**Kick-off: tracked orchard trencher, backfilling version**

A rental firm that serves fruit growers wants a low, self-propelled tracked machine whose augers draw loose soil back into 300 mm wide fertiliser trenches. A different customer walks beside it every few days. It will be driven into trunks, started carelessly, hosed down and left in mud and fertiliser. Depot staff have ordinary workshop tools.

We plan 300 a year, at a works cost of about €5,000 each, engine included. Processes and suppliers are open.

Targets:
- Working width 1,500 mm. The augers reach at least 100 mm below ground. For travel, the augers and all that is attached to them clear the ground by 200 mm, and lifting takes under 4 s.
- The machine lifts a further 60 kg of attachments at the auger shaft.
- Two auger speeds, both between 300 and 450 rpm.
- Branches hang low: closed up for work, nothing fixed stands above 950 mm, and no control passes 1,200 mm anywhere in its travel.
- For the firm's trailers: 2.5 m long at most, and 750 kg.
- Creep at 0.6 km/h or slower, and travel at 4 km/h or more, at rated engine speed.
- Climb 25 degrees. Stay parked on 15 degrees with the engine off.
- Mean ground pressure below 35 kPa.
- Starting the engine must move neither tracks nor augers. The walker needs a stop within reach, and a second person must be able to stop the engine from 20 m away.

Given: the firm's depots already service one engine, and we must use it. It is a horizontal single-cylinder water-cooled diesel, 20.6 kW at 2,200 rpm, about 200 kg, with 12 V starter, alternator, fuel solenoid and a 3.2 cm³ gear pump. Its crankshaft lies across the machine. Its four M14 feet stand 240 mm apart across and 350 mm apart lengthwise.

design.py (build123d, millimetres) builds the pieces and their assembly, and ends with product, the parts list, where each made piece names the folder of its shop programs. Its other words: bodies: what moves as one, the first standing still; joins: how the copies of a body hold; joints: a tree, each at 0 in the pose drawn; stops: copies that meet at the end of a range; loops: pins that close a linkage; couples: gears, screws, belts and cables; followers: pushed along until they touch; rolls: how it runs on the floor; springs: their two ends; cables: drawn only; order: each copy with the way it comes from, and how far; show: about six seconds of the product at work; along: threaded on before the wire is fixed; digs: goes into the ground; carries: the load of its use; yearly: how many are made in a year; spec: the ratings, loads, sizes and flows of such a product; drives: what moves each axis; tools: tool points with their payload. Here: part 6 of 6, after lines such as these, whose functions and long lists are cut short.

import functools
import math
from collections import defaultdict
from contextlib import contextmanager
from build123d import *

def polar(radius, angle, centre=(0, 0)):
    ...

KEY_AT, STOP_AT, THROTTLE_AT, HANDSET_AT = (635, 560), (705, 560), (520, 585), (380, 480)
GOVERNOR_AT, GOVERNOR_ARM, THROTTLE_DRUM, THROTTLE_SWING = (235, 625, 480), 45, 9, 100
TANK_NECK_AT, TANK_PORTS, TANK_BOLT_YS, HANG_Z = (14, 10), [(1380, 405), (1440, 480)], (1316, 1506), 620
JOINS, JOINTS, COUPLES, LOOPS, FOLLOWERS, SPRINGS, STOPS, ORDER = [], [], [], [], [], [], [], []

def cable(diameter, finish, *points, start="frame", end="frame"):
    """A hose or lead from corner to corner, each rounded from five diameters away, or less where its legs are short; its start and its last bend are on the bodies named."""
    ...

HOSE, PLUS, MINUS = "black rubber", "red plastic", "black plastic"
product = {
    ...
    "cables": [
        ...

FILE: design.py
        cable(4, PLUS, (-406, 637, 566), (-362, 637, 566), (-362, 805, 597), (-182, 805, 597), (-192, 1016, 594), (304, 1016, 594), (272, 640, 480), (280, 560, 420), (314, 542, 420), (314, 542, 479)),  # key to board
        cable(6, MINUS, (314, 498, 479), (314, 498, 420), (262, 505, 420), (245, 580, 585), (205, 600, 565)),  # board to fuel solenoid and block, two cores
        cable(2, MINUS, (314, 520, 480), (314, 520, 370)),  # aerial
        cable(6, MINUS, (-50, 800, 560), (-46, 760, 580), (-36, 580, 560), (-36, 540, 286), (255, 540, 286), (324, 735, 380), (324, 735, 420)),  # alternator and block to regulator, three cores
        cable(4, PLUS, (324, 740, 460), (325, 740, 475), (326, 740, 488)),  # regulator to fuse
        cable(5, MINUS, (-425, *polar(THROTTLE_DRUM, 180, THROTTLE_AT)), (-425, 511, 530), (-375, 505, 530), (-375, 495, 599), (-90, 470, 599), (-70, 500, 372), (241, 520, 372), (241.5, 580, 410), (241.5, 580, 470), start="throttle", end="governor"),  # throttle to governor
    ],
    "order": ORDER,
    "show": [
        {"move": {"lift lever": -15}, "seconds": 0.4},
        {"move": {"lift": 30, "crank": 1440, "roll": 150}, "seconds": 1.4},
        {"move": {"lift lever": 0, "crank": 6480, "roll": 665}, "seconds": 2.8, "steady": True},
        {"move": {"lift lever": 15, "lift": 0, "crank": 7920, "roll": 810}, "seconds": 1.4},
    ],
    "spec": {"grams": 750000, "volts": 12, "size": [1500, None, None], "flows": [{"of": "oil", "bar": 0, "in": [320, *TANK_PORTS[1]], "out": [320, *TANK_PORTS[0]], "bore": 10}]},
}
